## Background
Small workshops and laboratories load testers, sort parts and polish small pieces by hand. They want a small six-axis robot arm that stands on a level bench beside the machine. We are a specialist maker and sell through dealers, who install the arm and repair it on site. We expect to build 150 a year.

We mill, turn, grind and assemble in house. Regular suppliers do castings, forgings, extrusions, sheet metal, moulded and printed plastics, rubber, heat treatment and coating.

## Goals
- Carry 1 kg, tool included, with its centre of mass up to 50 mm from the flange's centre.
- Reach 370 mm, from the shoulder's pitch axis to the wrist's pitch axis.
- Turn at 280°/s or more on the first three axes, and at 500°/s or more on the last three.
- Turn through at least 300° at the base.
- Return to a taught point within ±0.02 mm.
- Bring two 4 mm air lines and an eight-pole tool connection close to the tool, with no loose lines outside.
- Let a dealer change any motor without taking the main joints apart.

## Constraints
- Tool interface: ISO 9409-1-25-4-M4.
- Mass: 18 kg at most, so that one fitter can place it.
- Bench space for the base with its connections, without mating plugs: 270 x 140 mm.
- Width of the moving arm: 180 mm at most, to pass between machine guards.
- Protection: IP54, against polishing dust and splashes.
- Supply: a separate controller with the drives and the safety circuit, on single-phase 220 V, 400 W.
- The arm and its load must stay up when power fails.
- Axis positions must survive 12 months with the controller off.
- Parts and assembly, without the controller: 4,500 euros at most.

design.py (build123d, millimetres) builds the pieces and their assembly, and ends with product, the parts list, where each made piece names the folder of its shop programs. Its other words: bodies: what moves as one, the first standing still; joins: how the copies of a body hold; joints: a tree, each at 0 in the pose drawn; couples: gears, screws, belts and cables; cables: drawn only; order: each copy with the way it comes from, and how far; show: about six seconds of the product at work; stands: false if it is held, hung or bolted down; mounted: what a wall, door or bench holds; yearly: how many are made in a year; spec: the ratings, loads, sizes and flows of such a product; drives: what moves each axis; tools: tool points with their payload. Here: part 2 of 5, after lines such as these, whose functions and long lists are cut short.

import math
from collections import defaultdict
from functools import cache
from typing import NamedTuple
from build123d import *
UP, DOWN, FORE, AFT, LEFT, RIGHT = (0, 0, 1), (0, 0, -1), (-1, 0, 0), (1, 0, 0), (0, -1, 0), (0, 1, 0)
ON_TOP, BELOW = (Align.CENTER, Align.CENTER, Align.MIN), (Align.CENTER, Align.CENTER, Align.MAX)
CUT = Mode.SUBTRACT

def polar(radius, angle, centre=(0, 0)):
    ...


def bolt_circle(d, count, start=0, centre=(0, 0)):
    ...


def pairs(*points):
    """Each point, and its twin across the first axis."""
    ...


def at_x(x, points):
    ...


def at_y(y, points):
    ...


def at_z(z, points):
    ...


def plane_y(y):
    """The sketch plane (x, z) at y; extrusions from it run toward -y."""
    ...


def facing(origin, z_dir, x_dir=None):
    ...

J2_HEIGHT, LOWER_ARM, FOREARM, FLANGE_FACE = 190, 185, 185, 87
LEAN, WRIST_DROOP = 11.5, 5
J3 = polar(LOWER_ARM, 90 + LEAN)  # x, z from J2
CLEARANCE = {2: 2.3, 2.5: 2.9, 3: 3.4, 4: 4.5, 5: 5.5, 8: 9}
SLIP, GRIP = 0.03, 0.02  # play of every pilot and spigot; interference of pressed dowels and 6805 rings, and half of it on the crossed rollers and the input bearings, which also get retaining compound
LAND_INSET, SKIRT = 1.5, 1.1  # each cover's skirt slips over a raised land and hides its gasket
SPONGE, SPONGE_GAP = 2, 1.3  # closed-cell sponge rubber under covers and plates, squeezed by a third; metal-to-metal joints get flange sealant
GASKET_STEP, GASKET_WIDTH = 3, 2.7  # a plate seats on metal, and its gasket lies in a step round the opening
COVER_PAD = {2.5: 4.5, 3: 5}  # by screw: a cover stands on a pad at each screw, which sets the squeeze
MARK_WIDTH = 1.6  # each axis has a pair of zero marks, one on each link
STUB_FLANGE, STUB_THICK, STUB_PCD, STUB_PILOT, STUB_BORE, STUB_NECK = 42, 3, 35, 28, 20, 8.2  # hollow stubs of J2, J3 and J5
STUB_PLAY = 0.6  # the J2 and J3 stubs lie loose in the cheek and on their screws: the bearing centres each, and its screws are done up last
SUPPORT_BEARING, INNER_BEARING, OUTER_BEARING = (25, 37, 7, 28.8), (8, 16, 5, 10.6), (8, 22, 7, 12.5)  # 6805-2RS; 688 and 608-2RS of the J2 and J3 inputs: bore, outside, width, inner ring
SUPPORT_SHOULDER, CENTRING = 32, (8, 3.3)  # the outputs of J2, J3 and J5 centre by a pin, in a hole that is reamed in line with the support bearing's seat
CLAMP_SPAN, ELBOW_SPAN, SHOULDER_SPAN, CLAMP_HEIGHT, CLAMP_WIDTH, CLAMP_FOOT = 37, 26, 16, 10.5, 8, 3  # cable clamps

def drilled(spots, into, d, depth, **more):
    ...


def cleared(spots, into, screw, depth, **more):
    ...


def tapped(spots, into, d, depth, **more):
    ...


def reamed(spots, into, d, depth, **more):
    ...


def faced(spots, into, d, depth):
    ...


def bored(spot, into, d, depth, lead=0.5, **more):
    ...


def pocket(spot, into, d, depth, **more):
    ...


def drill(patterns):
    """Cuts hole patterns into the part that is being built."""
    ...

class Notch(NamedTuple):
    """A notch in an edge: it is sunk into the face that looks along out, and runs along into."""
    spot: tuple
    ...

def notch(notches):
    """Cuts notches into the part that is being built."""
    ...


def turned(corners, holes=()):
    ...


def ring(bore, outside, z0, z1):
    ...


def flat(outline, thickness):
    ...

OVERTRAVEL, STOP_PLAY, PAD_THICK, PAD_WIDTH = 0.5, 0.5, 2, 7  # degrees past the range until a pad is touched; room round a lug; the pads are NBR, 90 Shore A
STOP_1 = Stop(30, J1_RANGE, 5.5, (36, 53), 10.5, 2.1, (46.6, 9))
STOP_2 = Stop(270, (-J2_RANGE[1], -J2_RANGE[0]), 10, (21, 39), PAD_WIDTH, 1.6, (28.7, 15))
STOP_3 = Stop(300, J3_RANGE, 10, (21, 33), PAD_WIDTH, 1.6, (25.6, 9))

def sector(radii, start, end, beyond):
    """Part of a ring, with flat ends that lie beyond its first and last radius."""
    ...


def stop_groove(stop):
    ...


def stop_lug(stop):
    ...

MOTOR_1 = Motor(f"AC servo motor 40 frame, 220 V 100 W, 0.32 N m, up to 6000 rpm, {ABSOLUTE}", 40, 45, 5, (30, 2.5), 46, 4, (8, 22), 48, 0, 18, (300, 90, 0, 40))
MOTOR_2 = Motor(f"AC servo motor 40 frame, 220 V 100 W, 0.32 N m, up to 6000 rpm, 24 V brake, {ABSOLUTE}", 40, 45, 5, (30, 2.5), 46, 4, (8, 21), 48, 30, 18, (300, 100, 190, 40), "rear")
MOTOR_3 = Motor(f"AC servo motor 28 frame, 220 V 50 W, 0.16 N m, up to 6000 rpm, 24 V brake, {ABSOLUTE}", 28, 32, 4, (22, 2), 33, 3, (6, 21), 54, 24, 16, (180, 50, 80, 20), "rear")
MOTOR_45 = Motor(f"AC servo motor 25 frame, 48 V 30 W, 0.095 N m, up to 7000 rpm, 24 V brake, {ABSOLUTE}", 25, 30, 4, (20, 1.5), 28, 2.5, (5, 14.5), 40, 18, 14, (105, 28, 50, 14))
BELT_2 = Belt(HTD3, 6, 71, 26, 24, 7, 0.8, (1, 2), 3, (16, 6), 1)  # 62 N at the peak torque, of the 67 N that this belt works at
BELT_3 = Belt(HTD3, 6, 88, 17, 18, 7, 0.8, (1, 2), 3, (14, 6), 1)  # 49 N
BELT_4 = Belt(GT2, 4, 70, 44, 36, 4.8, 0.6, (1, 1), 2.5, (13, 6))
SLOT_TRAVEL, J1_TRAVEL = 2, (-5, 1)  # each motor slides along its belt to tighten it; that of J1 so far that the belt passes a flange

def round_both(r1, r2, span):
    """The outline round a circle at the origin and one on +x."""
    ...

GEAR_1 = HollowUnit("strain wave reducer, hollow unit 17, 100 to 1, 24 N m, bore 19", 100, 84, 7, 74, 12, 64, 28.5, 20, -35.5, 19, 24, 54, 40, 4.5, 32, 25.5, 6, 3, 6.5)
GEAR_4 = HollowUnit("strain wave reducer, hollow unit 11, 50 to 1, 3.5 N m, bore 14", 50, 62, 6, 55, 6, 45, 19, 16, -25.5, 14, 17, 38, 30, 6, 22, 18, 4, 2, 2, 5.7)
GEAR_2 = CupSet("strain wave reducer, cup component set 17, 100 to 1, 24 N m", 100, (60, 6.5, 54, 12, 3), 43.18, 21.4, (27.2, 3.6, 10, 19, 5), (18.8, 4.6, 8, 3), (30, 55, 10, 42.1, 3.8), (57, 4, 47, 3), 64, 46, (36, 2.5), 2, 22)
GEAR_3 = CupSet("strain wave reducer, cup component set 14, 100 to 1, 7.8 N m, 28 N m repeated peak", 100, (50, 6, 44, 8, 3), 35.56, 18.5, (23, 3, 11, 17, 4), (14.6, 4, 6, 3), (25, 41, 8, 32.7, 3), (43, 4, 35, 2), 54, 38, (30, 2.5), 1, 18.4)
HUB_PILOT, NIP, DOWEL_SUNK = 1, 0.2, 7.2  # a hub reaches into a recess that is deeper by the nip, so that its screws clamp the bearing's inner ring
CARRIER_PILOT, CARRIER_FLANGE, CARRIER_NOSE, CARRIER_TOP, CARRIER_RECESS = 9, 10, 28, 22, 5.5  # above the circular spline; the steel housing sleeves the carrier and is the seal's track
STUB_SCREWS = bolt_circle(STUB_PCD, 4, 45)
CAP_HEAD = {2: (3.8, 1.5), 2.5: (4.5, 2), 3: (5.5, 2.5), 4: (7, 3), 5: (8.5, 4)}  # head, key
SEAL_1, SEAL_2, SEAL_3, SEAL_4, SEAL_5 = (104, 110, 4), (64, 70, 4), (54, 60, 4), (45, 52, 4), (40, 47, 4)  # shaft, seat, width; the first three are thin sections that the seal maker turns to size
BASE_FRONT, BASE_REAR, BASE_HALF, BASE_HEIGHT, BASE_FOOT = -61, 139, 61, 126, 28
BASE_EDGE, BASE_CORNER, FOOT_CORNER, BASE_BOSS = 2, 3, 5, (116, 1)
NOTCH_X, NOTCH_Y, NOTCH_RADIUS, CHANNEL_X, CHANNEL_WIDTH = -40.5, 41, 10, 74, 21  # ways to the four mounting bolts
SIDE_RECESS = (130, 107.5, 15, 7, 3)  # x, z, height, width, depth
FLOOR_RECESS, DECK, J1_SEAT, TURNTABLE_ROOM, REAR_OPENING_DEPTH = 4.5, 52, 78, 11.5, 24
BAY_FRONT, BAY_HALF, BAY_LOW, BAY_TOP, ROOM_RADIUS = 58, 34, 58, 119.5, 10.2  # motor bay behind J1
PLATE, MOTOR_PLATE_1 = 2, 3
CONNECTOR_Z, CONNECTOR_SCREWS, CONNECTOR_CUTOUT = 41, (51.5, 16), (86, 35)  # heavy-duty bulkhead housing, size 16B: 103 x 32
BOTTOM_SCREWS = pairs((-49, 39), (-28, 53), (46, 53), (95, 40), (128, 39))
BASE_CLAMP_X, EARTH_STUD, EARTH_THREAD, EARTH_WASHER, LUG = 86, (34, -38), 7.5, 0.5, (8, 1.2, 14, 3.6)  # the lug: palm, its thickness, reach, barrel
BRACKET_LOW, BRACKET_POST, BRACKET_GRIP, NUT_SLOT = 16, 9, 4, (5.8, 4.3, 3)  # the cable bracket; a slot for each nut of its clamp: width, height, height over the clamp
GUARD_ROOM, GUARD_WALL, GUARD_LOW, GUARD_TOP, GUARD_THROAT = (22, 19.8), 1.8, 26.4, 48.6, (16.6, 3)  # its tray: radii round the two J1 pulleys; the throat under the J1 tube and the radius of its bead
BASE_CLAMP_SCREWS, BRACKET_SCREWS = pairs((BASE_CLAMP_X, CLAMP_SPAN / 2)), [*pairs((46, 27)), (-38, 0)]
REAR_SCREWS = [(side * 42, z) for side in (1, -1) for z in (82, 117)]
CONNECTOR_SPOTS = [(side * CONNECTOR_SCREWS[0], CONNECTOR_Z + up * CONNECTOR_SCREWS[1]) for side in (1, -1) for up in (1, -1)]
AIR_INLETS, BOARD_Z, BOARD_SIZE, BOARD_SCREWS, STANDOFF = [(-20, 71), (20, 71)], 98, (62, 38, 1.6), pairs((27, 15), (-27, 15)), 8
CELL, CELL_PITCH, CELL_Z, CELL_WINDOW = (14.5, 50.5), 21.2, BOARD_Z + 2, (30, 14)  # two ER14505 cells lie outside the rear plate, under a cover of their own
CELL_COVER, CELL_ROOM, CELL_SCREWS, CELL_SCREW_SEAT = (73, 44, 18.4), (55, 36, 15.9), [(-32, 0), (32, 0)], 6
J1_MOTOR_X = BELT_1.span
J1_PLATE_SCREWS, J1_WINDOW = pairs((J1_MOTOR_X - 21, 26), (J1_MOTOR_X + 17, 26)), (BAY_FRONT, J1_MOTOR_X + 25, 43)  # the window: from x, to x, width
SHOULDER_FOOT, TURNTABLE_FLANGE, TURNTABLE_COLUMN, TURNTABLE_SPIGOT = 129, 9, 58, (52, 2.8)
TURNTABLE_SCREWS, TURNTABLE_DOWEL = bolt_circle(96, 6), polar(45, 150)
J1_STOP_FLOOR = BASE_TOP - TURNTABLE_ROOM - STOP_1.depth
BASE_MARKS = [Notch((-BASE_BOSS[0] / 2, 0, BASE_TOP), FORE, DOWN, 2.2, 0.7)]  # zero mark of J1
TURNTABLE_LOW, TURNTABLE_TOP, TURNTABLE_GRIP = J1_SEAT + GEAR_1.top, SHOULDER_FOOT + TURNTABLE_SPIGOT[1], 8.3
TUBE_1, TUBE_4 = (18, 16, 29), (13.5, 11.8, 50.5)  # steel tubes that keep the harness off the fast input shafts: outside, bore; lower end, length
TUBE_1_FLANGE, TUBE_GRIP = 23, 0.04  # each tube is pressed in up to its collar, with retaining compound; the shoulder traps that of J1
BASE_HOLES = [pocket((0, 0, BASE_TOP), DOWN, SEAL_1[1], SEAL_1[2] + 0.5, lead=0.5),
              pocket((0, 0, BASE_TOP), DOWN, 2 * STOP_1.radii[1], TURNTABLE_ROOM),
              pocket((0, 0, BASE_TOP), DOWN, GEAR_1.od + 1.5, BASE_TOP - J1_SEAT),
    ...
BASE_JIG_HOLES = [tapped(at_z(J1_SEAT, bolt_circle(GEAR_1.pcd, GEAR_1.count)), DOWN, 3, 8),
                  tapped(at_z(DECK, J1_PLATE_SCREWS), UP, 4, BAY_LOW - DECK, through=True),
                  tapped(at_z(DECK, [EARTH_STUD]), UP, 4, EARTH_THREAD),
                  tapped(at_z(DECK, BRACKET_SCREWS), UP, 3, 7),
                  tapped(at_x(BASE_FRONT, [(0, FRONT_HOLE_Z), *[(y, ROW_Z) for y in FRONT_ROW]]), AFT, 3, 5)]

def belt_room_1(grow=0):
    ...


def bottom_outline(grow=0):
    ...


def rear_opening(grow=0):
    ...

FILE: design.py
def make_base():
    length, middle = BASE_REAR - BASE_FRONT, (BASE_FRONT + BASE_REAR) / 2
    with BuildPart() as base:
        with BuildSketch() as foot:
            with Locations((middle, 0)):
                Rectangle(length, 2 * BASE_HALF)
            fillet(foot.vertices().group_by(Axis.X)[0], FOOT_CORNER)
            fillet(foot.vertices().group_by(Axis.X)[-1], BASE_CORNER)
        extrude(amount=BASE_FOOT)
        with BuildSketch(Plane.XY.offset(BASE_FOOT)) as tower:
            with Locations((middle, 0)):
                Rectangle(length, 2 * BASE_HALF)
            with Locations(*pairs((NOTCH_X - 30, NOTCH_Y + 30))):
                RectangleRounded(60, 60, NOTCH_RADIUS, mode=CUT)
            with Locations(*pairs((CHANNEL_X, NOTCH_Y + 30))):
                RectangleRounded(CHANNEL_WIDTH, 60, NOTCH_RADIUS, mode=CUT)
            fillet([v for v in tower.vertices() if abs(v.Y) > BASE_HALF - 0.1 or v.X < BASE_FRONT + 0.1], BASE_CORNER)
        extrude(amount=BASE_HEIGHT - BASE_FOOT)
        fillet(base.edges().group_by(Axis.Z)[-1], BASE_EDGE)
        with Locations((0, 0, BASE_HEIGHT)):
            Cylinder(BASE_BOSS[0] / 2, BASE_BOSS[1], align=ON_TOP)
        x, z, high, wide, deep = SIDE_RECESS
        with BuildSketch(plane_y(BASE_HALF), plane_y(deep - BASE_HALF)):
            with Locations((x, z)):
                SlotOverall(high, wide, rotation=90)
        extrude(amount=deep, mode=CUT)
        extrude(bottom_outline(0.3), amount=FLOOR_RECESS, mode=CUT)
        extrude(belt_room_1(GASKET_STEP), amount=FLOOR_RECESS + SPONGE_GAP, mode=CUT)
        extrude(belt_room_1(), amount=DECK, mode=CUT)
        extrude(Plane.YZ.offset(BASE_REAR) * rear_opening(GASKET_STEP), amount=-SPONGE_GAP, mode=CUT)
        extrude(Plane.YZ.offset(BASE_REAR) * rear_opening(), amount=-REAR_OPENING_DEPTH, mode=CUT)
        with BuildSketch(Plane.YZ.offset(BAY_FRONT)):
            with Locations((0, (BAY_LOW + BAY_TOP) / 2)):
                RectangleRounded(2 * BAY_HALF, BAY_TOP - BAY_LOW, 7.2)
        extrude(amount=BASE_REAR - BAY_FRONT, mode=CUT)
        with BuildSketch(Plane.XY.offset(DECK)):  # the J1 motor stands in this window
            with Locations((J1_WINDOW[0], 0)):
                RectangleRounded(J1_WINDOW[1] - J1_WINDOW[0], J1_WINDOW[2], 5.2, align=(Align.MIN, Align.CENTER))
        extrude(amount=BAY_LOW - DECK, mode=CUT)
        extrude(Plane.XY.offset(J1_STOP_FLOOR) * stop_groove(STOP_1), amount=STOP_1.depth, dir=UP, mode=CUT)
        drill(BASE_HOLES + BASE_JIG_HOLES)
        notch(BASE_MARKS)
    return base.part


def bottom_plate_outline():
    with BuildSketch() as outline:
        add(bottom_outline())
        with Locations(*BOTTOM_SCREWS):
            Circle(CLEARANCE[3] / 2, mode=CUT)
    return outline.sketch


def rear_plate_outline():
    with BuildSketch() as outline:
        with Locations((0, 44.5)):
            RectangleRounded(116, 61, 3)
        with Locations((0, 91.8)):
            RectangleRounded(96, 64, 3)
        with Locations(*REAR_SCREWS):
            Circle(CLEARANCE[3] / 2, mode=CUT)
        with Locations(*CONNECTOR_SPOTS):
            Circle(CLEARANCE[4] / 2, mode=CUT)
        with Locations((0, CONNECTOR_Z)):
            RectangleRounded(*CONNECTOR_CUTOUT, 2, mode=CUT)
        with Locations(*AIR_INLETS):
            Circle(UNION_THREAD / 2 + 0.15, mode=CUT)
        with Locations(*[(y, BOARD_Z + z) for y, z in BOARD_SCREWS]):
            Circle(2.1, mode=CUT)
        with Locations((0, CELL_Z)):
            RectangleRounded(*CELL_WINDOW, 3, mode=CUT)
    return outline.sketch


def make_bottom_plate():
    return flat(bottom_plate_outline(), PLATE)


REAR_PLATE_HOLES = [tapped([(y, CELL_Z + z, PLATE) for y, z in CELL_SCREWS], DOWN, 3, PLATE, through=True)]


def make_rear_plate():
    with BuildPart() as plate:
        extrude(rear_plate_outline(), amount=PLATE)
        drill(REAR_PLATE_HOLES)
    return plate.part


def cell_cover_outline(inset=0.0):
    with BuildSketch() as outline:
        RectangleRounded(CELL_COVER[0] - 2 * inset, CELL_COVER[1] - 2 * inset, 5 - inset)
    return outline.sketch


def make_battery_cover():
    """Its skirt stands on the rear plate; the gasket inside it also presses the cells into their troughs."""
    with BuildPart() as cover:
        extrude(cell_cover_outline(), amount=CELL_COVER[2])
        fillet(cover.edges().group_by(Axis.Z)[-1], 1)
        extrude(cell_cover_outline(SKIRT), amount=SPONGE_GAP, mode=CUT)
        Box(*CELL_ROOM, align=ON_TOP, mode=CUT)
        with Locations(*[(side * (CELL[1] / 2 - 2), 0, CELL_ROOM[2]) for side in (1, -1)]):
            Box(3, CELL_PITCH - CELL[0] - 0.3, 10, align=BELOW)
        drill([cleared(at_z(CELL_COVER[2], CELL_SCREWS), DOWN, 3, CELL_COVER[2], head=(6.2, CELL_COVER[2] - CELL_SCREW_SEAT))])
    return cover.part


def battery_gasket_outline():
    with BuildSketch() as outline:
        add(cell_cover_outline(LAND_INSET))
        RectangleRounded(*CELL_WINDOW, 3, mode=CUT)
        with Locations(*CELL_SCREWS):
            Circle(CLEARANCE[3] / 2, mode=CUT)
    return outline.sketch


def make_battery_gasket():
    return flat(battery_gasket_outline(), SPONGE)


def make_cell():
    d, length = CELL
    return turned([(0, -length / 2), (d, -length / 2, 0.5), (d, length / 2, 0.5), (0, length / 2)])


def guard_outline(grow=0):
    return round_both(GUARD_ROOM[0] + grow, GUARD_ROOM[1] + grow, J1_MOTOR_X + J1_TRAVEL[1])


def make_cable_bracket():
    """A tray that hangs from the deck and shuts in the J1 belt with both pulleys. It carries the harness's first clamp, so that the bottom plate comes off alone,
    and its beaded throat leads the harness into the J1 tube."""
    (side_x, side_y), _, (front_x, _) = BRACKET_SCREWS
    throat, bead = GUARD_THROAT
    with BuildPart() as bracket:
        with BuildSketch(Plane.XY.offset(GUARD_LOW)):
            add(guard_outline(GUARD_WALL))
            with Locations((side_x, 0)):
                RectangleRounded(BRACKET_POST, 2 * side_y + BRACKET_POST, 2)
            with Locations((front_x / 2, 0)):
                RectangleRounded(BRACKET_POST - front_x, BRACKET_POST, 2)
        extrude(amount=GUARD_TOP - GUARD_LOW)
        with BuildSketch(Plane.XY.offset(GUARD_TOP)):
            with Locations(*BRACKET_SCREWS):
                RectangleRounded(BRACKET_POST, BRACKET_POST, 2)
        extrude(amount=DECK - GUARD_TOP)
        with BuildSketch(Plane.XY.offset(BRACKET_LOW)):  # the clamp's bar
            with Locations((BASE_CLAMP_X, 0)):
                RectangleRounded(BRACKET_POST, CLAMP_SPAN + BRACKET_POST, 2)
        extrude(amount=GUARD_LOW - BRACKET_LOW)
        extrude(Plane.XY.offset(GUARD_LOW + GUARD_WALL) * guard_outline(), amount=GUARD_TOP - GUARD_LOW, mode=CUT)
        with BuildSketch(Plane.XY.offset(GUARD_TOP)):  # room for the heads of the motor's screws
            with Locations(*[(J1_MOTOR_X + sum(J1_TRAVEL) / 2 + x, -y) for x, y in MOTOR_1.ears]):
                SlotCenterToCenter(J1_TRAVEL[1] - J1_TRAVEL[0], CAP_HEAD[4][0] + 1.2)
        extrude(amount=DECK - MOTOR_PLATE_1 - MOTOR_1.screw - 0.6 - GUARD_TOP, mode=CUT)
        with Locations((0, 0, GUARD_LOW)):
            Cylinder(throat / 2 + bead + 1, bead - GUARD_WALL + 0.4, align=BELOW)
        Hole(throat / 2)
        fillet(bracket.edges().filter_by(GeomType.CIRCLE).filter_by(lambda e: abs(e.radius - throat / 2) < 0.01).sort_by(Axis.Z)[0], bead)
        with Locations(*at_z(BRACKET_LOW + NUT_SLOT[2], BASE_CLAMP_SCREWS)):
            Box(BRACKET_POST, *NUT_SLOT[:2], align=ON_TOP, mode=CUT)
        drill([cleared(at_z(GUARD_LOW, BRACKET_SCREWS), UP, 3, DECK - GUARD_LOW, head=(6.2, DECK - GUARD_LOW - BRACKET_GRIP)),
               cleared(at_z(BRACKET_LOW, BASE_CLAMP_SCREWS), UP, 3, GUARD_LOW - BRACKET_LOW - 0.5)])
    return bracket.part


def j1_plate_outline():
    with BuildSketch() as outline:
        RectangleRounded(54, 64, 5)
        Circle(MOTOR_1.pilot[0] / 2 + 0.1, mode=CUT)
        with Locations(*MOTOR_1.ears):
            Circle(CLEARANCE[4] / 2, mode=CUT)
        with Locations(*[(x - J1_MOTOR_X - sum(J1_TRAVEL) / 2, y) for x, y in J1_PLATE_SCREWS]):
            SlotCenterToCenter(J1_TRAVEL[1] - J1_TRAVEL[0], CLEARANCE[4], mode=CUT)
    return outline.sketch


def make_j1_motor_plate():
    return flat(j1_plate_outline(), MOTOR_PLATE_1)


J1_RIB_LOW, J1_RIB_TOP, J1_RIB_REACH = J1_STOP_FLOOR + STOP_PLAY, SHOULDER_FOOT - TURNTABLE_FLANGE, SEAL_1[0] / 2 - 1  # the stop's lug is a rib from the column to the flange's rim


def turntable_section(rib=False):
    """rib: with the ring that the rib is milled from."""
    under = [(TURNTABLE_COLUMN, J1_RIB_LOW), (2 * J1_RIB_REACH, J1_RIB_LOW)] if rib else [(TURNTABLE_COLUMN, J1_RIB_TOP)]
    return [(GEAR_1.output, TURNTABLE_LOW - 0.7), (TURNTABLE_COLUMN, TURNTABLE_LOW - 0.7, 0.3), *under, (2 * J1_RIB_REACH, J1_RIB_TOP), (SEAL_1[0], J1_RIB_TOP + 1), (SEAL_1[0], SHOULDER_FOOT, 0.3),
            (TURNTABLE_SPIGOT[0] - 2 * SLIP, SHOULDER_FOOT), (TURNTABLE_SPIGOT[0] - 2 * SLIP, TURNTABLE_TOP, 0.5), (TUBE_1_FLANGE + 0.4, TURNTABLE_TOP), (TUBE_1_FLANGE + 0.4, TURNTABLE_TOP - 3),
            (TUBE_1[0], TURNTABLE_TOP - 3, 0.3), (TUBE_1[0], TURNTABLE_TOP - 15), (GEAR_1.shaft + 2, TURNTABLE_TOP - 15), (GEAR_1.shaft + 2, TURNTABLE_LOW), (GEAR_1.output, TURNTABLE_LOW)]


J1_OUTPUT_SCREWS = bolt_circle(GEAR_1.output_pcd, GEAR_1.count)
TURNTABLE_HOLES = [cleared(at_z(TURNTABLE_TOP, J1_OUTPUT_SCREWS), DOWN, 3, TURNTABLE_TOP - TURNTABLE_LOW, head=(6, TURNTABLE_TOP - TURNTABLE_LOW - TURNTABLE_GRIP)),
                   cleared(at_z(SHOULDER_FOOT, TURNTABLE_SCREWS), DOWN, 4, TURNTABLE_FLANGE),
                   reamed([(*TURNTABLE_DOWEL, SHOULDER_FOOT)], DOWN, 6 - GRIP, TURNTABLE_FLANGE, through=True)]
TUBE_1_SECTION = [(TUBE_1[1], TUBE_1[2], 0.5), (TUBE_1[0] - 0.2, TUBE_1[2]), (TUBE_1[0] - 0.2, TURNTABLE_TOP - 16), (TUBE_1[0] + TUBE_GRIP, TURNTABLE_TOP - 15), (TUBE_1[0] + TUBE_GRIP, TURNTABLE_TOP - 3),
                  (TUBE_1_FLANGE, TURNTABLE_TOP - 3), (TUBE_1_FLANGE, TURNTABLE_TOP), (TUBE_1[1], TURNTABLE_TOP, 2)]


def make_turntable():
    with BuildPart() as turntable:
        add(turned(turntable_section()))
        with BuildSketch(Plane.XY.offset(J1_RIB_LOW)) as rib:
            Circle(TURNTABLE_COLUMN / 2)
            add(sector((TURNTABLE_COLUMN / 2 - 2, J1_RIB_REACH), STOP_1.angle, STOP_1.angle, STOP_1.lug / 2))
            fillet([v for v in rib.vertices() if abs(math.hypot(v.X, v.Y) - TURNTABLE_COLUMN / 2) < 0.01 and v.Y > 1], 7.2)
            Circle(GEAR_1.output / 2, mode=CUT)
        extrude(amount=J1_RIB_TOP - J1_RIB_LOW)
        drill(TURNTABLE_HOLES)
    return turntable.part


def make_j1_cable_tube():
    return turned(TUBE_1_SECTION)


def make_encoder_board():
    with BuildPart() as board:
        with BuildSketch():
            Rectangle(*BOARD_SIZE[:2])
            with Locations(*BOARD_SCREWS):
                Circle(1.6, mode=CUT)
        extrude(amount=BOARD_SIZE[2])
    return board.part


CONNECTOR_FLANGE, CONNECTOR_BODY, LEVER_HALF = (113, 43, 3), (93, 35, 22), 48
LEVER_OUTLINE = [(19.5, 5), (19.5, 15), (11, 25), (2, 31), (-11, 35), (-16, 33), (-14, 29), (-7, 28), (-3.5, 25), (-3.5, 20), (-7, 16), (-16, 12), (-16, 5)]  # up, outward
LEVER_ROLLER, LEVER_RIVET = (-12.5, 32, 4.2, 6), (3.6, 4.4)  # up, outward, radius, length; the heads of its rivets, and their seats
LEVER_BEAD, LEVER_GRIP = ((-9, 22), 17, 19), (7, 13)  # a groove round each hook: its centre and diameters; the strip that joins both cheeks, from and to outward
UNION_THREAD, UNION_INSIDE = 10, 10  # air inlets


def make_connector_housing():
    with BuildPart() as housing:
        with BuildSketch():
            RectangleRounded(*CONNECTOR_FLANGE[:2], 4)
            with Locations(*[(y, z - CONNECTOR_Z) for y, z in CONNECTOR_SPOTS]):
                Circle(CLEARANCE[4] / 2, mode=CUT)
        extrude(amount=CONNECTOR_FLANGE[2])
        with BuildSketch():
            RectangleRounded(*CONNECTOR_BODY[:2], 5)
        extrude(amount=CONNECTOR_BODY[2])
        with BuildSketch():
            RectangleRounded(84, 29, 2)
        extrude(amount=CONNECTOR_BODY[2], mode=CUT)
    return housing.part


def make_connector_insert():
    with BuildPart() as insert:
        with BuildSketch(Plane.XY.offset(-10)):
            RectangleRounded(84, 29, 2)
        extrude(amount=30)
        with BuildSketch(Plane.XY.offset(20)):
            with GridLocations(6, 4.2, 12, 6):
                Rectangle(2.4, 2.4)
        extrude(amount=-5, mode=CUT)
    return insert.part


def make_connector_lever():
    up, outward, radius, length = LEVER_ROLLER
    centre, *bead = LEVER_BEAD
    thick = LEVER_HALF - CONNECTOR_BODY[0] / 2
    with BuildPart() as lever:
        with BuildSketch(Plane.YZ.offset(LEVER_HALF - thick)) as cheek:
            Polygon(*LEVER_OUTLINE, align=None)
            fillet(cheek.vertices(), 2)
        extrude(amount=thick)
        with Locations((0, LEVER_OUTLINE[0][0], LEVER_GRIP[0])):
            Box(LEVER_HALF - thick, thick, LEVER_GRIP[1] - LEVER_GRIP[0], align=(Align.MIN, Align.MAX, Align.MIN))
        with Locations(facing((LEVER_HALF, up, outward), AFT)):
            Cylinder(radius, length, align=BELOW)
            add(ring(*LEVER_RIVET, -0.4, 0), mode=CUT)
        with Locations(facing((LEVER_HALF, *centre), AFT)):
            add(ring(*bead, -0.4, 0), mode=CUT)
        mirror(about=Plane.YZ)
    return lever.part


def make_earth_lug():
    palm, thick, reach, barrel = LUG
    with BuildPart() as lug:
        with BuildSketch():
            Circle(palm / 2)
            Rectangle(reach / 2 + 1, barrel, align=(Align.MIN, Align.CENTER))
            Circle(2.15, mode=CUT)
        extrude(amount=thick)
        with BuildSketch(Plane.YZ.offset(reach)):
            with Locations((0, barrel / 2)):
                RectangleRounded(barrel + 0.4, barrel, 1.2)
        extrude(amount=-reach / 2)
    return lug.part


def make_bulkhead_union():
    with BuildPart() as union:
        add(turned([(4, -UNION_INSIDE), (UNION_THREAD, -UNION_INSIDE, 0.5), (UNION_THREAD, 13, 0.5), (4, 13)]))
        with BuildSketch():
            RegularPolygon(6, 6, major_radius=False)
            Circle(2, mode=CUT)
        extrude(amount=3)
    return union.part


# ---------------------------------------------------------------- shoulder, about J2
SHOULDER_HALF, SHOULDER_SPLIT, SHOULDER_BULGE, SHOULDER_ARC, SHOULDER_CORNER = 54.5, 46, 53, 127, 10
SHOULDER_FACE, SHOULDER_TOP, SHOULDER_CREASE, SHOULDER_FLARE = 45.3, 38.5, -3.5, (-25, -54.5)
SHOULDER_LOW, J1_MARK, J2_MARK = SHOULDER_FOOT - J2_HEIGHT, (-52.4, 6), (-41.8, 10.5)  # each mark: x of its floor, length
SHOULDER_SCREWS, SHOULDER_SCREW_SEAT, COVER_MARK_DEPTH = [(-37.5, -36), (37.5, -36), (-27, 25), (27, 25)], 50, 7
SHOULDER_ROOM, SHOULDER_WEB, CABLE_WAY = 60, 9, (28, -55, -35.5, -11)  # the way: width, floor, roof, far end
CHEEK_GAP, CHEEK_EDGE, CHEEK_LAND, CHEEK_PAD = 56.5, 63, 66, 48.5  # |y| of the cheeks' inner face, the cover's seam, the land, and the inner face at the elbow
SPLINE_TOP = CARRIER_FLANGE - CHEEK_GAP  # y, at J2 and J3
HOUSING_PLAY, SHOULDER_STUD, SHOULDER_CLAMP = 1.4, (0, SHOULDER_WEB, 15.5), (0, -22)  # the clamp holds the two earth wires that end on the stud


def output_seat(g):
    """y of the face in the shoulder or the elbow that clamps the crossed roller bearing's inner ring."""
    return SPLINE_TOP + g.spline[1] - g.bearing_low


def hub_floor(g):
    return output_seat(g) + HUB_PILOT + NIP


def gear_floor(g):
    return SPLINE_TOP + g.spline[1] - g.end + 0.8


def gear_room(g, half, seal, web):
    """The room of a gear housing in the link that it drives: the seal's seat, the room, the output hub's recess, and its centring hole and threads through the web."""
    return [pocket((0, -half, 0), RIGHT, seal[1], seal[2], lead=0.5), pocket((0, -half, 0), RIGHT, g.case + HOUSING_PLAY, half + output_seat(g)),
            pocket((0, output_seat(g), 0), RIGHT, g.rollers[0] + 0.5, HUB_PILOT + NIP), reamed([(0, web, 0)], LEFT, CENTRING[0], web - hub_floor(g), through=True),
            tapped(at_y(hub_floor(g), g.bolts), RIGHT, g.boss[4], web - hub_floor(g), through=True)]


def gear_moat(g):
    """The housing's end runs in this, round the boss that carries the hub."""
    with BuildPart() as moat:
        with BuildSketch(plane_y(gear_floor(g))):
            Circle((g.case + HOUSING_PLAY) / 2)
            Circle(g.collar[0] / 2, mode=CUT)
        extrude(amount=gear_floor(g) - output_seat(g))
    return moat.part


def support_seat(half, wall):
    return [bored((0, half, 0), LEFT, SUPPORT_BEARING[1] - GRIP, SUPPORT_BEARING[2]), pocket((0, half, 0), LEFT, SUPPORT_SHOULDER, wall, through=True)]


@cache
def shoulder_skin():
    with BuildPart() as skin:
        with BuildSketch(Plane.XY.offset(SHOULDER_LOW)) as plan:
            Rectangle(2 * SHOULDER_ARC, 2 * SHOULDER_HALF)
            for side in (1, -1):
                with Locations((side * (SHOULDER_BULGE - SHOULDER_ARC), 0)):
                    Circle(SHOULDER_ARC, mode=Mode.INTERSECT)
            fillet([v for v in plan.vertices() if abs(v.Y) > 1], SHOULDER_CORNER)
        extrude(amount=SHOULDER_TOP - SHOULDER_LOW + 1)
        with BuildSketch(Plane.XZ) as side:
            with BuildLine():
                Polyline((0, SHOULDER_LOW - 1), (SHOULDER_BULGE + 0.5, SHOULDER_LOW - 1), (SHOULDER_BULGE + 0.5, SHOULDER_FLARE[1]))
                TangentArc((SHOULDER_FACE, SHOULDER_FLARE[0]), (SHOULDER_BULGE + 0.5, SHOULDER_FLARE[1]), tangent=(0, -1))
                Line((SHOULDER_FACE, SHOULDER_FLARE[0]), (SHOULDER_FACE, SHOULDER_CREASE))
                ThreePointArc((SHOULDER_FACE, SHOULDER_CREASE), (38, 22), (22, SHOULDER_TOP))
                Line((22, SHOULDER_TOP), (0, SHOULDER_TOP))
                mirror(about=Plane.YZ)
            make_face()
            fillet([v for v in side.vertices().group_by(Axis.Y)[-1] if abs(v.X) > 1], 20)
        extrude(amount=SHOULDER_HALF + 1, both=True, mode=Mode.INTERSECT)
        with BuildSketch(Plane.YZ.offset(J2_MARK[0])):  # zero mark of J2
            with Locations((-SHOULDER_HALF, 0)):
                SlotOverall(2 * J2_MARK[1], MARK_WIDTH)
        extrude(amount=-10, mode=CUT)
        with BuildSketch(Plane.YZ.offset(J1_MARK[0])):  # and of J1
            with Locations((0, SHOULDER_LOW)):
                SlotOverall(2 * J1_MARK[1], MARK_WIDTH, rotation=90)
        extrude(amount=-2, mode=CUT)
    return skin.part


SHOULDER_HOLES = [*gear_room(GEAR_2, SHOULDER_HALF, SEAL_2, SHOULDER_WEB),
                  tapped(at_y(SHOULDER_SPLIT, SHOULDER_SCREWS), LEFT, 3, 7),
                  bored((0, 0, SHOULDER_LOW), UP, TURNTABLE_SPIGOT[0], 3),
                  pocket((0, 0, SHOULDER_LOW), UP, TUBE_1_FLANGE - 2, 8),
                  reamed([(*TURNTABLE_DOWEL, SHOULDER_LOW)], UP, 6 + GRIP, 7.5),
                  tapped(at_z(SHOULDER_LOW, TURNTABLE_SCREWS), UP, 4, 8.2)]
SHOULDER_JIG_HOLES = [tapped([SHOULDER_STUD], LEFT, 4, EARTH_THREAD), tapped(at_y(SHOULDER_WEB, bolt_circle(SHOULDER_SPAN, 2, 0, SHOULDER_CLAMP)), LEFT, 3, 6)]
SHOULDER_COVER_HOLES = [*support_seat(SHOULDER_HALF, SHOULDER_HALF - SHOULDER_SPLIT + 2),
                        cleared(at_y(SHOULDER_HALF, SHOULDER_SCREWS), LEFT, 3, SHOULDER_HALF - SHOULDER_SPLIT, head=(6, SHOULDER_HALF - SHOULDER_SCREW_SEAT))]


def make_shoulder():
    wide, floor, roof, end = CABLE_WAY
    with BuildPart() as shoulder:
        add(shoulder_skin())
        split(bisect_by=plane_y(SHOULDER_SPLIT), keep=Keep.TOP)
        add(gear_moat(GEAR_2), mode=CUT)
        with BuildSketch(plane_y(SHOULDER_SPLIT)):
            Circle(SHOULDER_ROOM / 2)
            with Locations((0, floor / 2)):
                RectangleRounded(wide, -floor, 7.2)
        extrude(amount=SHOULDER_SPLIT - SHOULDER_WEB, mode=CUT)
        with BuildSketch(plane_y(SHOULDER_SPLIT)):
            with Locations((0, (floor + roof) / 2)):
                RectangleRounded(wide, roof - floor, 7.2)
        extrude(amount=SHOULDER_SPLIT - end, mode=CUT)
        drill(SHOULDER_HOLES + SHOULDER_JIG_HOLES)
    return shoulder.part


def make_shoulder_cover():
    with BuildPart() as cover:
        add(shoulder_skin())
        split(bisect_by=plane_y(SHOULDER_SPLIT), keep=Keep.BOTTOM)
        with BuildSketch(plane_y(SHOULDER_SPLIT)):
            Circle((SHOULDER_ROOM - 2 * SLIP) / 2)
        extrude(amount=2)
        extrude(plane_y(SHOULDER_HALF) * stop_groove(STOP_2), amount=STOP_2.depth, dir=LEFT, mode=CUT)
        with BuildSketch(plane_y(SHOULDER_HALF)):  # zero mark of J2
            with Locations((-SHOULDER_FACE, 0)):
                SlotOverall(2 * (SHOULDER_FACE + J2_MARK[0]), MARK_WIDTH)
        extrude(amount=COVER_MARK_DEPTH, mode=CUT)
        drill(SHOULDER_COVER_HOLES)
    return cover.part


# ---------------------------------------------------------------- lower arm, about J2; two cheeks on a bridge
ARM_J2_RADIUS, ARM_J3_RADIUS, ARM_REAR_RADIUS, ARM_FRONT_RADIUS = 44, 36, 212, 95
DRIVE_COVER_FACE, CABLE_COVER_FACE, BEVEL, ARM_COVER_WALL, ARM_RIM = 82, 77.5, (17, 3), 2.2, 4.4
DRIVE_COVER_SCREWS = [(-14.7, 202.5), (-54.3, 155.3), (42.7, 101.5), (-15.9, 77.7), (-32.3, 21.8), (35.7, -15.6)]
CABLE_COVER_SCREWS = [(-0.6, 188), (-41.4, 143.6), (42.8, 101), (-17, 91.3), (-21.9, 42.8), (44.1, 14.3)]
DRIVE_SCREW_SEAT, CABLE_SCREW_SEAT = 76, 70.5
BRIDGE_LOW, BRIDGE_NOSE, BRIDGE_SWEEP = 46, (-3, 24.5), 87.5  # underside; its round nose; the hollow that clears the elbow
PAD_RADIUS, PAD_STEP, PAD_SLOPE = 86.5, 112, (96, 146)  # the cheeks thicken toward the elbow: by a step on one side, a slope on the other
PAD_SLOTS, PAD_SLOT_WIDTH, PAD_SLOT_FLOOR = [(-25, 131, 141), (-8.5, 113, 148), (8, 121, 158), (24.5, 135, 146)], 8, 58.5  # x, from z, to z
BRIDGE_SCREWS, BRIDGE_DOWELS = [(44, 55), (41, 73), (4, 98), (33.2, 121.8)], [(33, 62), (-5, 95.3)]
J2_BELT_ANGLE, J3_BELT_ANGLE = 87, -52  # from each axis toward its motor
J2_MOTOR, J3_MOTOR = polar(BELT_2.span, J2_BELT_ANGLE), polar(BELT_3.span, J3_BELT_ANGLE, J3)
ARM_MOTORS = [(MOTOR_2, J2_MOTOR, J2_BELT_ANGLE, 135), (MOTOR_3, J3_MOTOR, J3_BELT_ANGLE, J3_BELT_ANGLE + 135)]  # motor, place, way of the belt, way of the ears
# Both motors come out through a window in the support cheek, and both cheeks stay on. Each is drawn back, moved aside from the boss of a cover screw, and drawn out; the J2 motor goes first
J2_WAY_OUT, J3_WAY_OUT = (3, 1.5, -37), (21.6, 10, 240)  # drawn back, moved aside, and which way
J2_ROOM, J3_ROOM = (44, 42.4, 1.6, 13), (MOTOR_3.corners + 0.6, 15)  # width, height, how far its middle lies aft of the motor's, corner; width and length of the J3 motor's way aside
ARM_CLAMPS = [((7, 41), -5), ((0, 143), 32)]  # place and slant
J3_STUB_SEAT, CHEEK_DISC = 55.5, (86, 0.5)  # the disc stands on the support cheek round J2
CHEEK_STUD = (-16, CHEEK_EDGE, 119)  # earth


def arc_centre(from_j2, from_j3):
    """The point ahead of the lower arm at these distances from its two axes."""
    return polar(from_j2, 90 + LEAN + math.degrees(math.acos((from_j2 ** 2 + LOWER_ARM ** 2 - from_j3 ** 2) / (2 * from_j2 * LOWER_ARM))))


@cache
def arm_outline(inset=0.0):
    """Round at both axes, with a bowed back and a hollow front."""
    rear = Vector(arc_centre(ARM_REAR_RADIUS - ARM_J2_RADIUS, ARM_REAR_RADIUS - ARM_J3_RADIUS))
    front = Vector(arc_centre(ARM_FRONT_RADIUS + ARM_J2_RADIUS, ARM_FRONT_RADIUS + ARM_J3_RADIUS))
    rear_low, rear_top = [rear + (Vector(axis) - rear).normalized() * (ARM_REAR_RADIUS - inset) for axis in ((0, 0), J3)]
    front_low, front_top = [front + (Vector(axis) - front).normalized() * (ARM_FRONT_RADIUS + inset) for axis in ((0, 0), J3)]
    with BuildSketch() as outline:
        with BuildLine():
            ThreePointArc(front_low, (0, inset - ARM_J2_RADIUS), rear_low)
            RadiusArc(rear_low, rear_top, inset - ARM_REAR_RADIUS)
            ThreePointArc(rear_top, polar(ARM_J3_RADIUS - inset, 135, J3), front_top)
            RadiusArc(front_top, front_low, ARM_FRONT_RADIUS + inset)
        make_face()
    return outline.sketch


def inside_rim(outline, screws, boss):
    """What is left of an outline between the bosses of its screws."""
    with BuildSketch() as room:
        add(outline)
        with Locations(*screws):
            Circle(boss, mode=CUT)
    return room.sketch


def between_pads(outline, screws, width):
    """An outline with a notch from its edge to each screw."""
    with BuildSketch() as notched:
        add(outline)
        for spot in screws:
            edge = outline.wire().closest_points(Vertex(*spot, 0))[0]
            SlotCenterPoint((Vector(spot) + edge) / 2, spot, width, mode=CUT)
    return notched.sketch


def gasket_outline(land, room, screws, screw):
    """It passes inside the screws."""
    with BuildSketch() as outline:
        add(between_pads(land, screws, COVER_PAD[screw] + 0.2))
        add(room, mode=CUT)
    return outline.sketch


def arm_room(screws):
    with BuildSketch() as room:
        add(inside_rim(arm_outline(ARM_RIM), screws, 4.3))
        fillet([v for v in room.vertices() if min(abs(math.dist((v.X, v.Y), s) - 4.3) for s in screws) < 0.01 and
                min(e.distance_to(v) for e in arm_outline(ARM_RIM).edges()) < 0.01], 3.2)
    return room.sketch


def arm_gasket_outline(screws):
    return gasket_outline(arm_outline(LAND_INSET), arm_room(screws), screws, 3)


def make_arm_gasket(screws):
    return flat(arm_gasket_outline(screws), SPONGE)


def make_arm_cover(side, face, screws, seat, reliefs=()):
    edge = face - BEVEL[1]
    with BuildPart() as cover:
        extrude(plane_y(side * CHEEK_EDGE) * arm_outline(), amount=edge - CHEEK_EDGE, dir=(0, side, 0))
        loft([plane_y(side * edge) * arm_outline(), plane_y(side * face) * arm_outline(BEVEL[0])], ruled=True)
        extrude(plane_y(side * CHEEK_EDGE) * arm_outline(SKIRT), amount=CHEEK_LAND - CHEEK_EDGE, dir=(0, side, 0), mode=CUT)
        extrude(plane_y(side * CHEEK_LAND) * between_pads(arm_outline(SKIRT), screws, COVER_PAD[3]), amount=SPONGE_GAP, dir=(0, side, 0), mode=CUT)
        eaves = edge - ARM_COVER_WALL + BEVEL[1] * ARM_RIM / BEVEL[0]
        extrude(plane_y(side * CHEEK_EDGE) * arm_room(screws), amount=eaves - CHEEK_EDGE, dir=(0, side, 0), mode=CUT)
        loft([plane_y(side * eaves) * arm_outline(ARM_RIM + 5.2), plane_y(side * (face - ARM_COVER_WALL)) * arm_outline(BEVEL[0])], ruled=True, mode=CUT)
        drill([cleared(at_y(side * face, screws), (0, -side, 0), 3, face - CHEEK_EDGE, head=(6.2, face - seat)), *reliefs])
    return cover.part


def make_drive_cover():
    return make_arm_cover(-1, DRIVE_COVER_FACE, DRIVE_COVER_SCREWS, DRIVE_SCREW_SEAT, [pocket((x, -77, z), LEFT, d, 1.9) for (x, z), d in ((J2_MOTOR, 28), (J3_MOTOR, 21))])  # room of the motors' pulleys


def make_cable_cover():
    return make_arm_cover(1, CABLE_COVER_FACE, CABLE_COVER_SCREWS, CABLE_SCREW_SEAT)


def moved(points, by):
    return [(a + by[0], b + by[1]) for a, b in points]


def cheek_marks(side):
    """Zero marks of J2 and, of J3; each is square to the lower arm or in line with it."""
    return [Notch((x, side * face, z), (u, 0, w), (0, side, 0), 1.1, 4) for radius, angle, axis, face in ((ARM_J2_RADIUS, 180 + LEAN, (0, 0), CHEEK_GAP), (ARM_J3_RADIUS, 90 + LEAN, J3, CHEEK_PAD))
            for (x, z), (u, w) in [(polar(radius, angle, axis), polar(1, angle))]]

def cheek_blank(side):
    with BuildPart() as cheek:
        extrude(plane_y(side * CHEEK_GAP) * arm_outline(), amount=CHEEK_EDGE - CHEEK_GAP, dir=(0, side, 0))
        extrude(plane_y(side * CHEEK_EDGE) * arm_outline(LAND_INSET), amount=CHEEK_LAND - CHEEK_EDGE, dir=(0, side, 0))
        with BuildSketch(plane_y(side * CHEEK_GAP)):
            with Locations(J3):
                Circle(PAD_RADIUS)
            add(arm_outline(), mode=Mode.INTERSECT)
            if side > 0:
                Rectangle(200, 2 * PAD_STEP, mode=CUT)
        extrude(amount=CHEEK_GAP - CHEEK_PAD, dir=(0, -side, 0))
        notch(cheek_marks(side))
    return cheek.part


def ear_spots(motor, place, ears):
    return bolt_circle(motor.pcd, 2, ears, place)


def ear_seat(motor):
    return CHEEK_LAND - motor.screw - 0.3


def clamp_spots(place, slant):
    return bolt_circle(CLAMP_SPAN, 2, slant, place)


SPLINE_SPOTS, SPLINE_SCREW_SEAT = [GEAR_2.cheek_screws, moved(GEAR_3.cheek_screws, J3)], CHEEK_LAND - 3.2
DRIVE_BRIDGE_SEAT, SUPPORT_BRIDGE_SEAT = CHEEK_LAND - 4.3, CHEEK_EDGE - 2.5
J2_LUG_END, J3_LUG_END = SHOULDER_HALF - STOP_2.depth + STOP_PLAY, CHEEK_PAD - 1.5 - STOP_3.depth + STOP_PLAY
DRIVE_CHEEK_HOLES = [pocket((J3[0], -CHEEK_PAD, J3[1]), LEFT, GEAR_3.case + 0.6, CHEEK_GAP - CHEEK_PAD, lead=0.5),
                     *[bored((x, -CHEEK_GAP, z), LEFT, CARRIER_NOSE, CHEEK_LAND - CHEEK_GAP, through=True) for x, z in ((0, 0), J3)],
                     reamed(at_y(-CHEEK_GAP, BRIDGE_DOWELS), LEFT, 3 + GRIP, 5),
                     faced(at_y(-CHEEK_GAP, GEAR_2.stack_screws + moved(GEAR_3.stack_screws, J3)), LEFT, 5.7, 3.4),
                     cleared(at_y(-CHEEK_LAND, SPLINE_SPOTS[0] + SPLINE_SPOTS[1]), RIGHT, 3, CHEEK_LAND - CHEEK_GAP, head=(6, CHEEK_LAND - SPLINE_SCREW_SEAT)),
                     cleared(at_y(-CHEEK_LAND, BRIDGE_SCREWS), RIGHT, 4, CHEEK_LAND - CHEEK_GAP, head=(7.6, CHEEK_LAND - DRIVE_BRIDGE_SEAT)),
                     tapped(at_y(-CHEEK_LAND, DRIVE_COVER_SCREWS), RIGHT, 3, 6.8)]
SUPPORT_CHEEK_HOLES = [pocket((J3[0], CHEEK_EDGE, J3[1]), LEFT, STUB_FLANGE + 1, CHEEK_EDGE - J3_STUB_SEAT),
                       pocket((0, CHEEK_EDGE, 0), LEFT, STUB_PILOT + STUB_PLAY, CHEEK_EDGE - CHEEK_GAP + CHEEK_DISC[1], through=True, lead=0.3),
                       pocket((J3[0], J3_STUB_SEAT, J3[1]), LEFT, STUB_PILOT + STUB_PLAY, J3_STUB_SEAT - CHEEK_PAD, through=True, lead=0.3),
                       pocket((J3_MOTOR[0], CHEEK_GAP, J3_MOTOR[1]), RIGHT, J3_ROOM[0] + 0.6, J3_WAY_OUT[0] + MOTOR_3.length - 2 * CHEEK_GAP + 0.3),  # the J3 motor is drawn back into this
                       tapped(at_y(CHEEK_EDGE, STUB_SCREWS + clamp_spots(*ARM_CLAMPS[0])), LEFT, 3, CHEEK_EDGE - CHEEK_GAP + CHEEK_DISC[1], through=True),
                       tapped(at_y(J3_STUB_SEAT, moved(STUB_SCREWS, J3)), LEFT, 3, J3_STUB_SEAT - CHEEK_PAD, through=True),
                       tapped(at_y(CHEEK_EDGE, clamp_spots(*ARM_CLAMPS[1])), LEFT, 3, 6),
                       tapped(at_y(CHEEK_LAND, [CABLE_COVER_SCREWS[k] for k in (0, 1, 3, 5)]), LEFT, 3, 6.5),
                       tapped(at_y(CHEEK_LAND, CABLE_COVER_SCREWS[2:3]), LEFT, 3, 7, through=True),
                       tapped(at_y(CHEEK_LAND, CABLE_COVER_SCREWS[4:5]), LEFT, 3, CHEEK_LAND - CHEEK_GAP, through=True),
                       cleared(at_y(CHEEK_EDGE, BRIDGE_SCREWS), LEFT, 4, CHEEK_EDGE - CHEEK_GAP, head=(7.6, CHEEK_EDGE - SUPPORT_BRIDGE_SEAT)),
                       reamed(at_y(CHEEK_GAP, BRIDGE_DOWELS), RIGHT, 3 + GRIP, CHEEK_EDGE - CHEEK_GAP, through=True),
                       drilled(at_y(CHEEK_PAD, [(-37.5, 139.5), (-23.5, 117)]), RIGHT, 5, 2),
                       drilled(at_y(CHEEK_PAD, [(-33.5, 134.5)]), RIGHT, 3, 4)]
SUPPORT_CHEEK_JIG_HOLES = [tapped([CHEEK_STUD], LEFT, 4, EARTH_THREAD)]
BRIDGE_HOLES = [tapped(at_y(side * CHEEK_GAP, BRIDGE_SCREWS), (0, -side, 0), 4, 12) for side in (1, -1)]
BRIDGE_JIG_HOLES = [reamed(at_y(side * CHEEK_GAP, BRIDGE_DOWELS), (0, -side, 0), 3 - GRIP, 5.5) for side in (1, -1)]
EAR_ROOMS = [motor.flange + way[0] + 1 for motor, way in ((MOTOR_2, J2_WAY_OUT), (MOTOR_3, J3_WAY_OUT))]  # how deep the bridge makes room for each motor's ears


def motor_way(ear):
    """The J2 motor's room, whose corners have this radius at its ears, and the J3 motor's way aside."""
    wide, high, aft, corner = J2_ROOM
    middle = Vector(J2_MOTOR[0] + aft, J2_MOTOR[1])
    with BuildSketch() as way:
        with Locations(middle):
            Rectangle(wide, high)
        ears, others = [[v for v in way.vertices() if side * (v.X - middle.X) * (v.Y - middle.Y) < 0] for side in (1, -1)]
        fillet(ears, ear)
        fillet([v for v in way.vertices() if any(v.distance_to(other) < 0.01 for other in others)], corner)
        SlotCenterPoint(polar(J3_ROOM[1] / 2, J3_WAY_OUT[2], J3_MOTOR), J3_MOTOR, J3_ROOM[0])
    return way.sketch


def motor_window():
    """The motors' way, less the rim and its bosses, which carry the gasket."""
    with BuildSketch() as window:
        add(motor_way(5.2))
        add(arm_room(CABLE_COVER_SCREWS), mode=Mode.INTERSECT)
        offset(amount=-3.3)
        offset(amount=3.3)
    return window.sketch


def make_drive_cheek():
    with BuildPart() as cheek:
        add(cheek_blank(-1))
        with BuildSketch(Plane.YZ):
            Polygon((0.5 - CHEEK_GAP, PAD_SLOPE[0] - 10), (-CHEEK_PAD, PAD_SLOPE[0] - 10), (-CHEEK_PAD, PAD_SLOPE[1]), (0.5 - CHEEK_GAP, PAD_SLOPE[0]), align=None)
        extrude(amount=PAD_RADIUS, both=True, mode=CUT)
        with BuildSketch(plane_y(-CHEEK_PAD)):
            for x, z0, z1 in PAD_SLOTS:
                with Locations((x, (z0 + z1) / 2)):
                    SlotCenterToCenter(z1 - z0, PAD_SLOT_WIDTH, rotation=90)
        extrude(amount=PAD_SLOT_FLOOR - CHEEK_PAD, mode=CUT)
        for motor, place, way, ears in ARM_MOTORS:  # slots in which the motors slide
            spots = ear_spots(motor, place, ears)
            with BuildSketch(plane_y(-CHEEK_GAP)):
                with Locations(place):
                    SlotCenterToCenter(SLOT_TRAVEL, motor.pilot[0] + 0.2, rotation=way)
                with Locations(*spots):
                    SlotCenterToCenter(SLOT_TRAVEL, CLEARANCE[motor.screw], rotation=way)
            extrude(amount=CHEEK_LAND - CHEEK_GAP, mode=CUT)
            with BuildSketch(plane_y(-ear_seat(motor))):
                with Locations(*spots):
                    SlotCenterToCenter(SLOT_TRAVEL, CAP_HEAD[motor.screw][0] + 0.7, rotation=way)
            extrude(amount=CHEEK_LAND - ear_seat(motor), mode=CUT)
        drill(DRIVE_CHEEK_HOLES)
    return cheek.part


def make_support_cheek():
    with BuildPart() as cheek:
        add(cheek_blank(1))
        extrude(plane_y(CHEEK_LAND) * arm_room(CABLE_COVER_SCREWS), amount=CHEEK_LAND - CHEEK_EDGE, dir=LEFT, mode=CUT)
        extrude(plane_y(CHEEK_EDGE) * motor_window(), amount=CHEEK_EDGE - CHEEK_GAP, dir=LEFT, mode=CUT)
        with BuildSketch(plane_y(CHEEK_GAP)):
            Circle(CHEEK_DISC[0] / 2)
        extrude(amount=CHEEK_DISC[1])
        extrude(plane_y(CHEEK_GAP) * stop_lug(STOP_2), amount=CHEEK_GAP - J2_LUG_END, dir=LEFT)
        extrude(plane_y(CHEEK_PAD) * Pos(*J3) * stop_lug(STOP_3), amount=CHEEK_PAD - J3_LUG_END, dir=LEFT)
        drill(SUPPORT_CHEEK_HOLES + SUPPORT_CHEEK_JIG_HOLES)
    return cheek.part


def make_bridge():
    nose_x, nose = BRIDGE_NOSE
    with BuildPart() as bridge:
        with BuildSketch(Plane.XZ) as profile:
            with Locations((nose_x - nose, BRIDGE_LOW)):
                RectangleRounded(150, 105, nose, align=Align.MIN)
            add(arm_outline(), mode=Mode.INTERSECT)
            with Locations(J3):
                Circle(BRIDGE_SWEEP, mode=CUT)
            fillet(profile.vertices().group_by(Axis.Y)[0].sort_by(Axis.X)[-1], 6)
            fillet(profile.vertices().sort_by(Axis.Y)[-1], 2)
            add(motor_way(5.2), mode=CUT)  # both motors lie across in here
            with Locations(J3_MOTOR):
                RectangleRounded(MOTOR_3.square + 1.2 + SLOT_TRAVEL, MOTOR_3.square + 1.2, 9.5, rotation=J3_BELT_ANGLE, mode=CUT)
        extrude(amount=CHEEK_GAP, both=True)
        extrude(plane_y(-CHEEK_GAP) * motor_way(3.2), amount=EAR_ROOMS[0], dir=RIGHT, mode=CUT)
        with BuildSketch(plane_y(-CHEEK_GAP)):
            with Locations(J3_MOTOR):
                SlotCenterToCenter(MOTOR_3.pcd, 2 * MOTOR_3.screw + 2.6, rotation=ARM_MOTORS[1][3])
        extrude(amount=-EAR_ROOMS[1], mode=CUT)
        drill(BRIDGE_HOLES + BRIDGE_JIG_HOLES)
    return bridge.part


# ---------------------------------------------------------------- elbow, about J3
ELBOW_FRONT, ELBOW_REAR, ELBOW_HALF, ELBOW_HEIGHT, ELBOW_EDGE, ELBOW_TAPER = -66, 85, 47, 38.5, 5, (-36, 43.5)  # the rear is an arc about J3; the sides close in toward the front
ELBOW_SEAM, ELBOW_LAND, ELBOW_CAP_SCREWS, ELBOW_SCREW_SEAT = 60, 63, pairs((42, 20), (-42, 20)), 73
ELBOW_ROOM, ELBOW_BAY, J4_SEAT, J4_LEDGE, J4_BELT_FLOOR, J4_BELT_ANGLE = (-3.5, 38, 34.5), 37, -61, -25, -41.5, 42  # the room: from y, to y, half height
J4_MOTOR, J4_TRAVEL = polar(BELT_4.span, J4_BELT_ANGLE), (-1.5, 1)  # y, z; how far the motor slides to slacken and to tighten its belt
J4_PULLEY_ROOM, J4_BELT_WAY, J4_GROOVE = (38, 32), (-8.5, 12), (12, 12, 0.8)  # diameter, depth; the belt comes out aft between these heights; the harness's way past the J3 gear: diameter, length, chamfer
HATCH, HATCH_WINDOW, HATCH_FLOOR, HATCH_SPAN = (-40.5, 6), (15, 42), 10, 58  # a flush hatch on top, through which the J4 belt is laid on, gauged and looked at
HATCH_SCREWS = bolt_circle(HATCH_SPAN, 2, 90, HATCH)
ELBOW_STUD, ELBOW_CLAMP = (ELBOW_BAY, -27.5, 26), (-21, 0)  # earth; the clamp between J3 and J4, on the bay's wall
ELBOW_MARKS = [*[Notch((0, side * ELBOW_HALF, ELBOW_HEIGHT), UP, (0, -side, 0), 1.5, 8) for side in (1, -1)], Notch((ELBOW_FRONT, 0, ELBOW_HEIGHT), UP, AFT, 1.1, 4)]  # zero marks of J3 and J4
J4_PLATE_SCREWS = [polar(19.2, J4_BELT_ANGLE + way, polar(-8.5, J4_BELT_ANGLE, J4_MOTOR)) for way in (90, -90)]
J4_EARS = bolt_circle(MOTOR_45.pcd, 2, 135, J4_MOTOR)
J4_FLANGE_SCREWS, J4_OUTPUT_SCREWS = bolt_circle(GEAR_4.pcd, GEAR_4.count), bolt_circle(GEAR_4.output_pcd, GEAR_4.count)
COUNTERSINK = (2.24 * 2.5 - CLEARANCE[2.5]) / 2 + 0.05  # for ISO 10642 M2.5
ELBOW_HOLES = [*gear_room(GEAR_3, ELBOW_HALF, SEAL_3, ELBOW_ROOM[0]),
               *support_seat(ELBOW_HALF, ELBOW_HALF - ELBOW_ROOM[1]),
               pocket((ELBOW_FRONT, 0, 0), AFT, GEAR_4.od + 0.6, J4_SEAT - ELBOW_FRONT),
               bored((J4_SEAT, 0, 0), AFT, GEAR_4.body, GEAR_4.depth + 0.5),
               pocket((J4_SEAT, 0, 0), AFT, *J4_PULLEY_ROOM),
               pocket((J4_SEAT + J4_PULLEY_ROOM[1], 0, 0), AFT, *J4_GROOVE[:2], lead=J4_GROOVE[2]),
               tapped(at_z(ELBOW_HEIGHT - PLATE, HATCH_SCREWS), DOWN, 2.5, 4.7),
               tapped(at_x(J4_SEAT, J4_FLANGE_SCREWS), AFT, 3, 7),
               tapped(at_x(ELBOW_LAND, ELBOW_CAP_SCREWS), FORE, 3, 7)]
ELBOW_JIG_HOLES = [tapped(at_x(J4_LEDGE, J4_PLATE_SCREWS), FORE, 2.5, 5), tapped([ELBOW_STUD], FORE, 4, EARTH_THREAD),
                   tapped(at_x(ELBOW_BAY, bolt_circle(ELBOW_SPAN, 2, 0, ELBOW_CLAMP)), FORE, 3, 6)]


def elbow_outline(inset=0.0):
    with BuildSketch() as outline:
        RectangleRounded(2 * (ELBOW_HALF - inset), 2 * (ELBOW_HEIGHT - inset), ELBOW_EDGE - inset)
    return outline.sketch


def elbow_room(y0, inset=0.0):
    with BuildSketch() as room:
        with Locations(((y0 + ELBOW_ROOM[1]) / 2, 0)):
            RectangleRounded(ELBOW_ROOM[1] - y0 - 2 * inset, 2 * (ELBOW_ROOM[2] - inset), ROOM_RADIUS - inset)
    return room.sketch


def hatch_window(grow=0):
    with BuildSketch() as window:
        with Locations(HATCH):
            RectangleRounded(HATCH_WINDOW[0] + 2 * grow, HATCH_WINDOW[1] + 2 * grow, 5.2 + grow)
    return window.sketch


def hatch_outline(grow=0):
    with BuildSketch() as outline:
        with Locations(HATCH):
            RectangleRounded(HATCH_WINDOW[0] + 9 + 2 * grow, HATCH_SPAN + 8 + 2 * grow, 5 + grow)
    return outline.sketch


HATCH_HOLES = [cleared(at_z(PLATE, HATCH_SCREWS), DOWN, 2.5, PLATE, lead=COUNTERSINK)]


def make_belt_hatch():
    with BuildPart() as hatch:
        extrude(hatch_outline(), amount=PLATE)
        drill(HATCH_HOLES)
    return hatch.part


def make_elbow():
    with BuildPart() as elbow:
        extrude(Plane.YZ.offset(ELBOW_FRONT) * elbow_outline(), amount=ELBOW_SEAM - ELBOW_FRONT)
        extrude(Plane.YZ.offset(ELBOW_SEAM) * elbow_outline(LAND_INSET), amount=ELBOW_LAND - ELBOW_SEAM)
        with BuildSketch():
            Polygon((ELBOW_FRONT, ELBOW_TAPER[1]), (ELBOW_TAPER[0], ELBOW_HALF), (ELBOW_FRONT, ELBOW_HALF), align=None)
            mirror(about=Plane.XZ)
        extrude(amount=ELBOW_HEIGHT, both=True, mode=CUT)
        add(gear_moat(GEAR_3), mode=CUT)
        extrude(plane_y(ELBOW_HALF) * stop_groove(STOP_3), amount=STOP_3.depth, dir=LEFT, mode=CUT)
        extrude(Plane.YZ.offset(J4_LEDGE) * elbow_room(ELBOW_ROOM[0]), amount=ELBOW_LAND - J4_LEDGE, mode=CUT)
        extrude(Plane.YZ.offset(ELBOW_LAND) * elbow_room(-ELBOW_ROOM[1]), amount=ELBOW_BAY - ELBOW_LAND, mode=CUT)
        with BuildSketch(Plane.YZ.offset(J4_LEDGE)):  # room of the J4 belt
            with Locations(polar(-7.5, J4_BELT_ANGLE, J4_MOTOR)):
                SlotCenterToCenter(15, 28.6, rotation=J4_BELT_ANGLE)
            with Locations((ELBOW_ROOM[0] + ROOM_RADIUS, sum(J4_BELT_WAY) / 2)):
                SlotCenterToCenter(J4_BELT_WAY[1] - J4_BELT_WAY[0], 2 * ROOM_RADIUS, rotation=90)
        extrude(amount=J4_BELT_FLOOR - J4_LEDGE, mode=CUT)
        for outline, depth in ((hatch_outline(0.3), PLATE), (hatch_window(GASKET_STEP), PLATE + SPONGE_GAP), (hatch_window(), ELBOW_HEIGHT - HATCH_FLOOR)):
            extrude(Plane.XY.offset(ELBOW_HEIGHT) * outline, amount=-depth, mode=CUT)
        drill(ELBOW_HOLES + ELBOW_JIG_HOLES)
        notch(ELBOW_MARKS)
    return elbow.part


def make_elbow_cap():
    with BuildPart() as cap:
        extrude(Plane.YZ.offset(ELBOW_SEAM) * elbow_outline(), amount=ELBOW_REAR)
        Cylinder(ELBOW_REAR, 3 * ELBOW_HALF, rotation=(90, 0, 0), mode=Mode.INTERSECT)
        fillet(cap.faces().sort_by(Axis.X)[-1].edges(), 2)
        extrude(Plane.YZ.offset(ELBOW_SEAM) * elbow_outline(SKIRT), amount=ELBOW_LAND - ELBOW_SEAM, mode=CUT)
        extrude(Plane.YZ.offset(ELBOW_LAND) * between_pads(elbow_outline(SKIRT), ELBOW_CAP_SCREWS, COVER_PAD[3]), amount=SPONGE_GAP, mode=CUT)
        with BuildPart(mode=CUT):
            extrude(Plane.YZ.offset(ELBOW_SEAM) * elbow_room(-ELBOW_ROOM[1]), amount=ELBOW_REAR)
            Cylinder(ELBOW_REAR - 2.5, 3 * ELBOW_HALF, rotation=(90, 0, 0), mode=Mode.INTERSECT)
        drill([cleared(at_x(ELBOW_REAR, ELBOW_CAP_SCREWS), FORE, 3, ELBOW_REAR - ELBOW_SEAM, head=(6.2, ELBOW_REAR - ELBOW_SCREW_SEAT))])
    return cap.part


def elbow_gasket_outline():
    return gasket_outline(elbow_outline(LAND_INSET), elbow_room(-ELBOW_ROOM[1]), ELBOW_CAP_SCREWS, 3)


def make_elbow_gasket():
    return flat(elbow_gasket_outline(), SPONGE)


def j4_plate_outline():
    with BuildSketch() as outline:
        with Locations(polar(1, J4_BELT_ANGLE, J4_MOTOR)):
            RectangleRounded(29, 49, 3, rotation=J4_BELT_ANGLE)
        for slide in J4_TRAVEL:
            with Locations(polar(-slide, J4_BELT_ANGLE)):
                add(elbow_room(ELBOW_ROOM[0], 0.3), mode=Mode.INTERSECT)
        with Locations(J4_MOTOR):
            Circle(MOTOR_45.pilot[0] / 2 + 0.1, mode=CUT)
        with Locations(*[polar(-sum(J4_TRAVEL) / 2, J4_BELT_ANGLE, spot) for spot in J4_PLATE_SCREWS]):
            SlotCenterToCenter(J4_TRAVEL[1] - J4_TRAVEL[0], CLEARANCE[2.5], rotation=J4_BELT_ANGLE, mode=CUT)
    return outline.sketch


J4_PLATE_HOLES = [cleared(at_z(0, J4_EARS), UP, 2.5, PLATE, lead=COUNTERSINK)]


def make_j4_motor_plate():
    with BuildPart() as plate:
        extrude(j4_plate_outline(), amount=PLATE)
        drill(J4_PLATE_HOLES)
    return plate.part
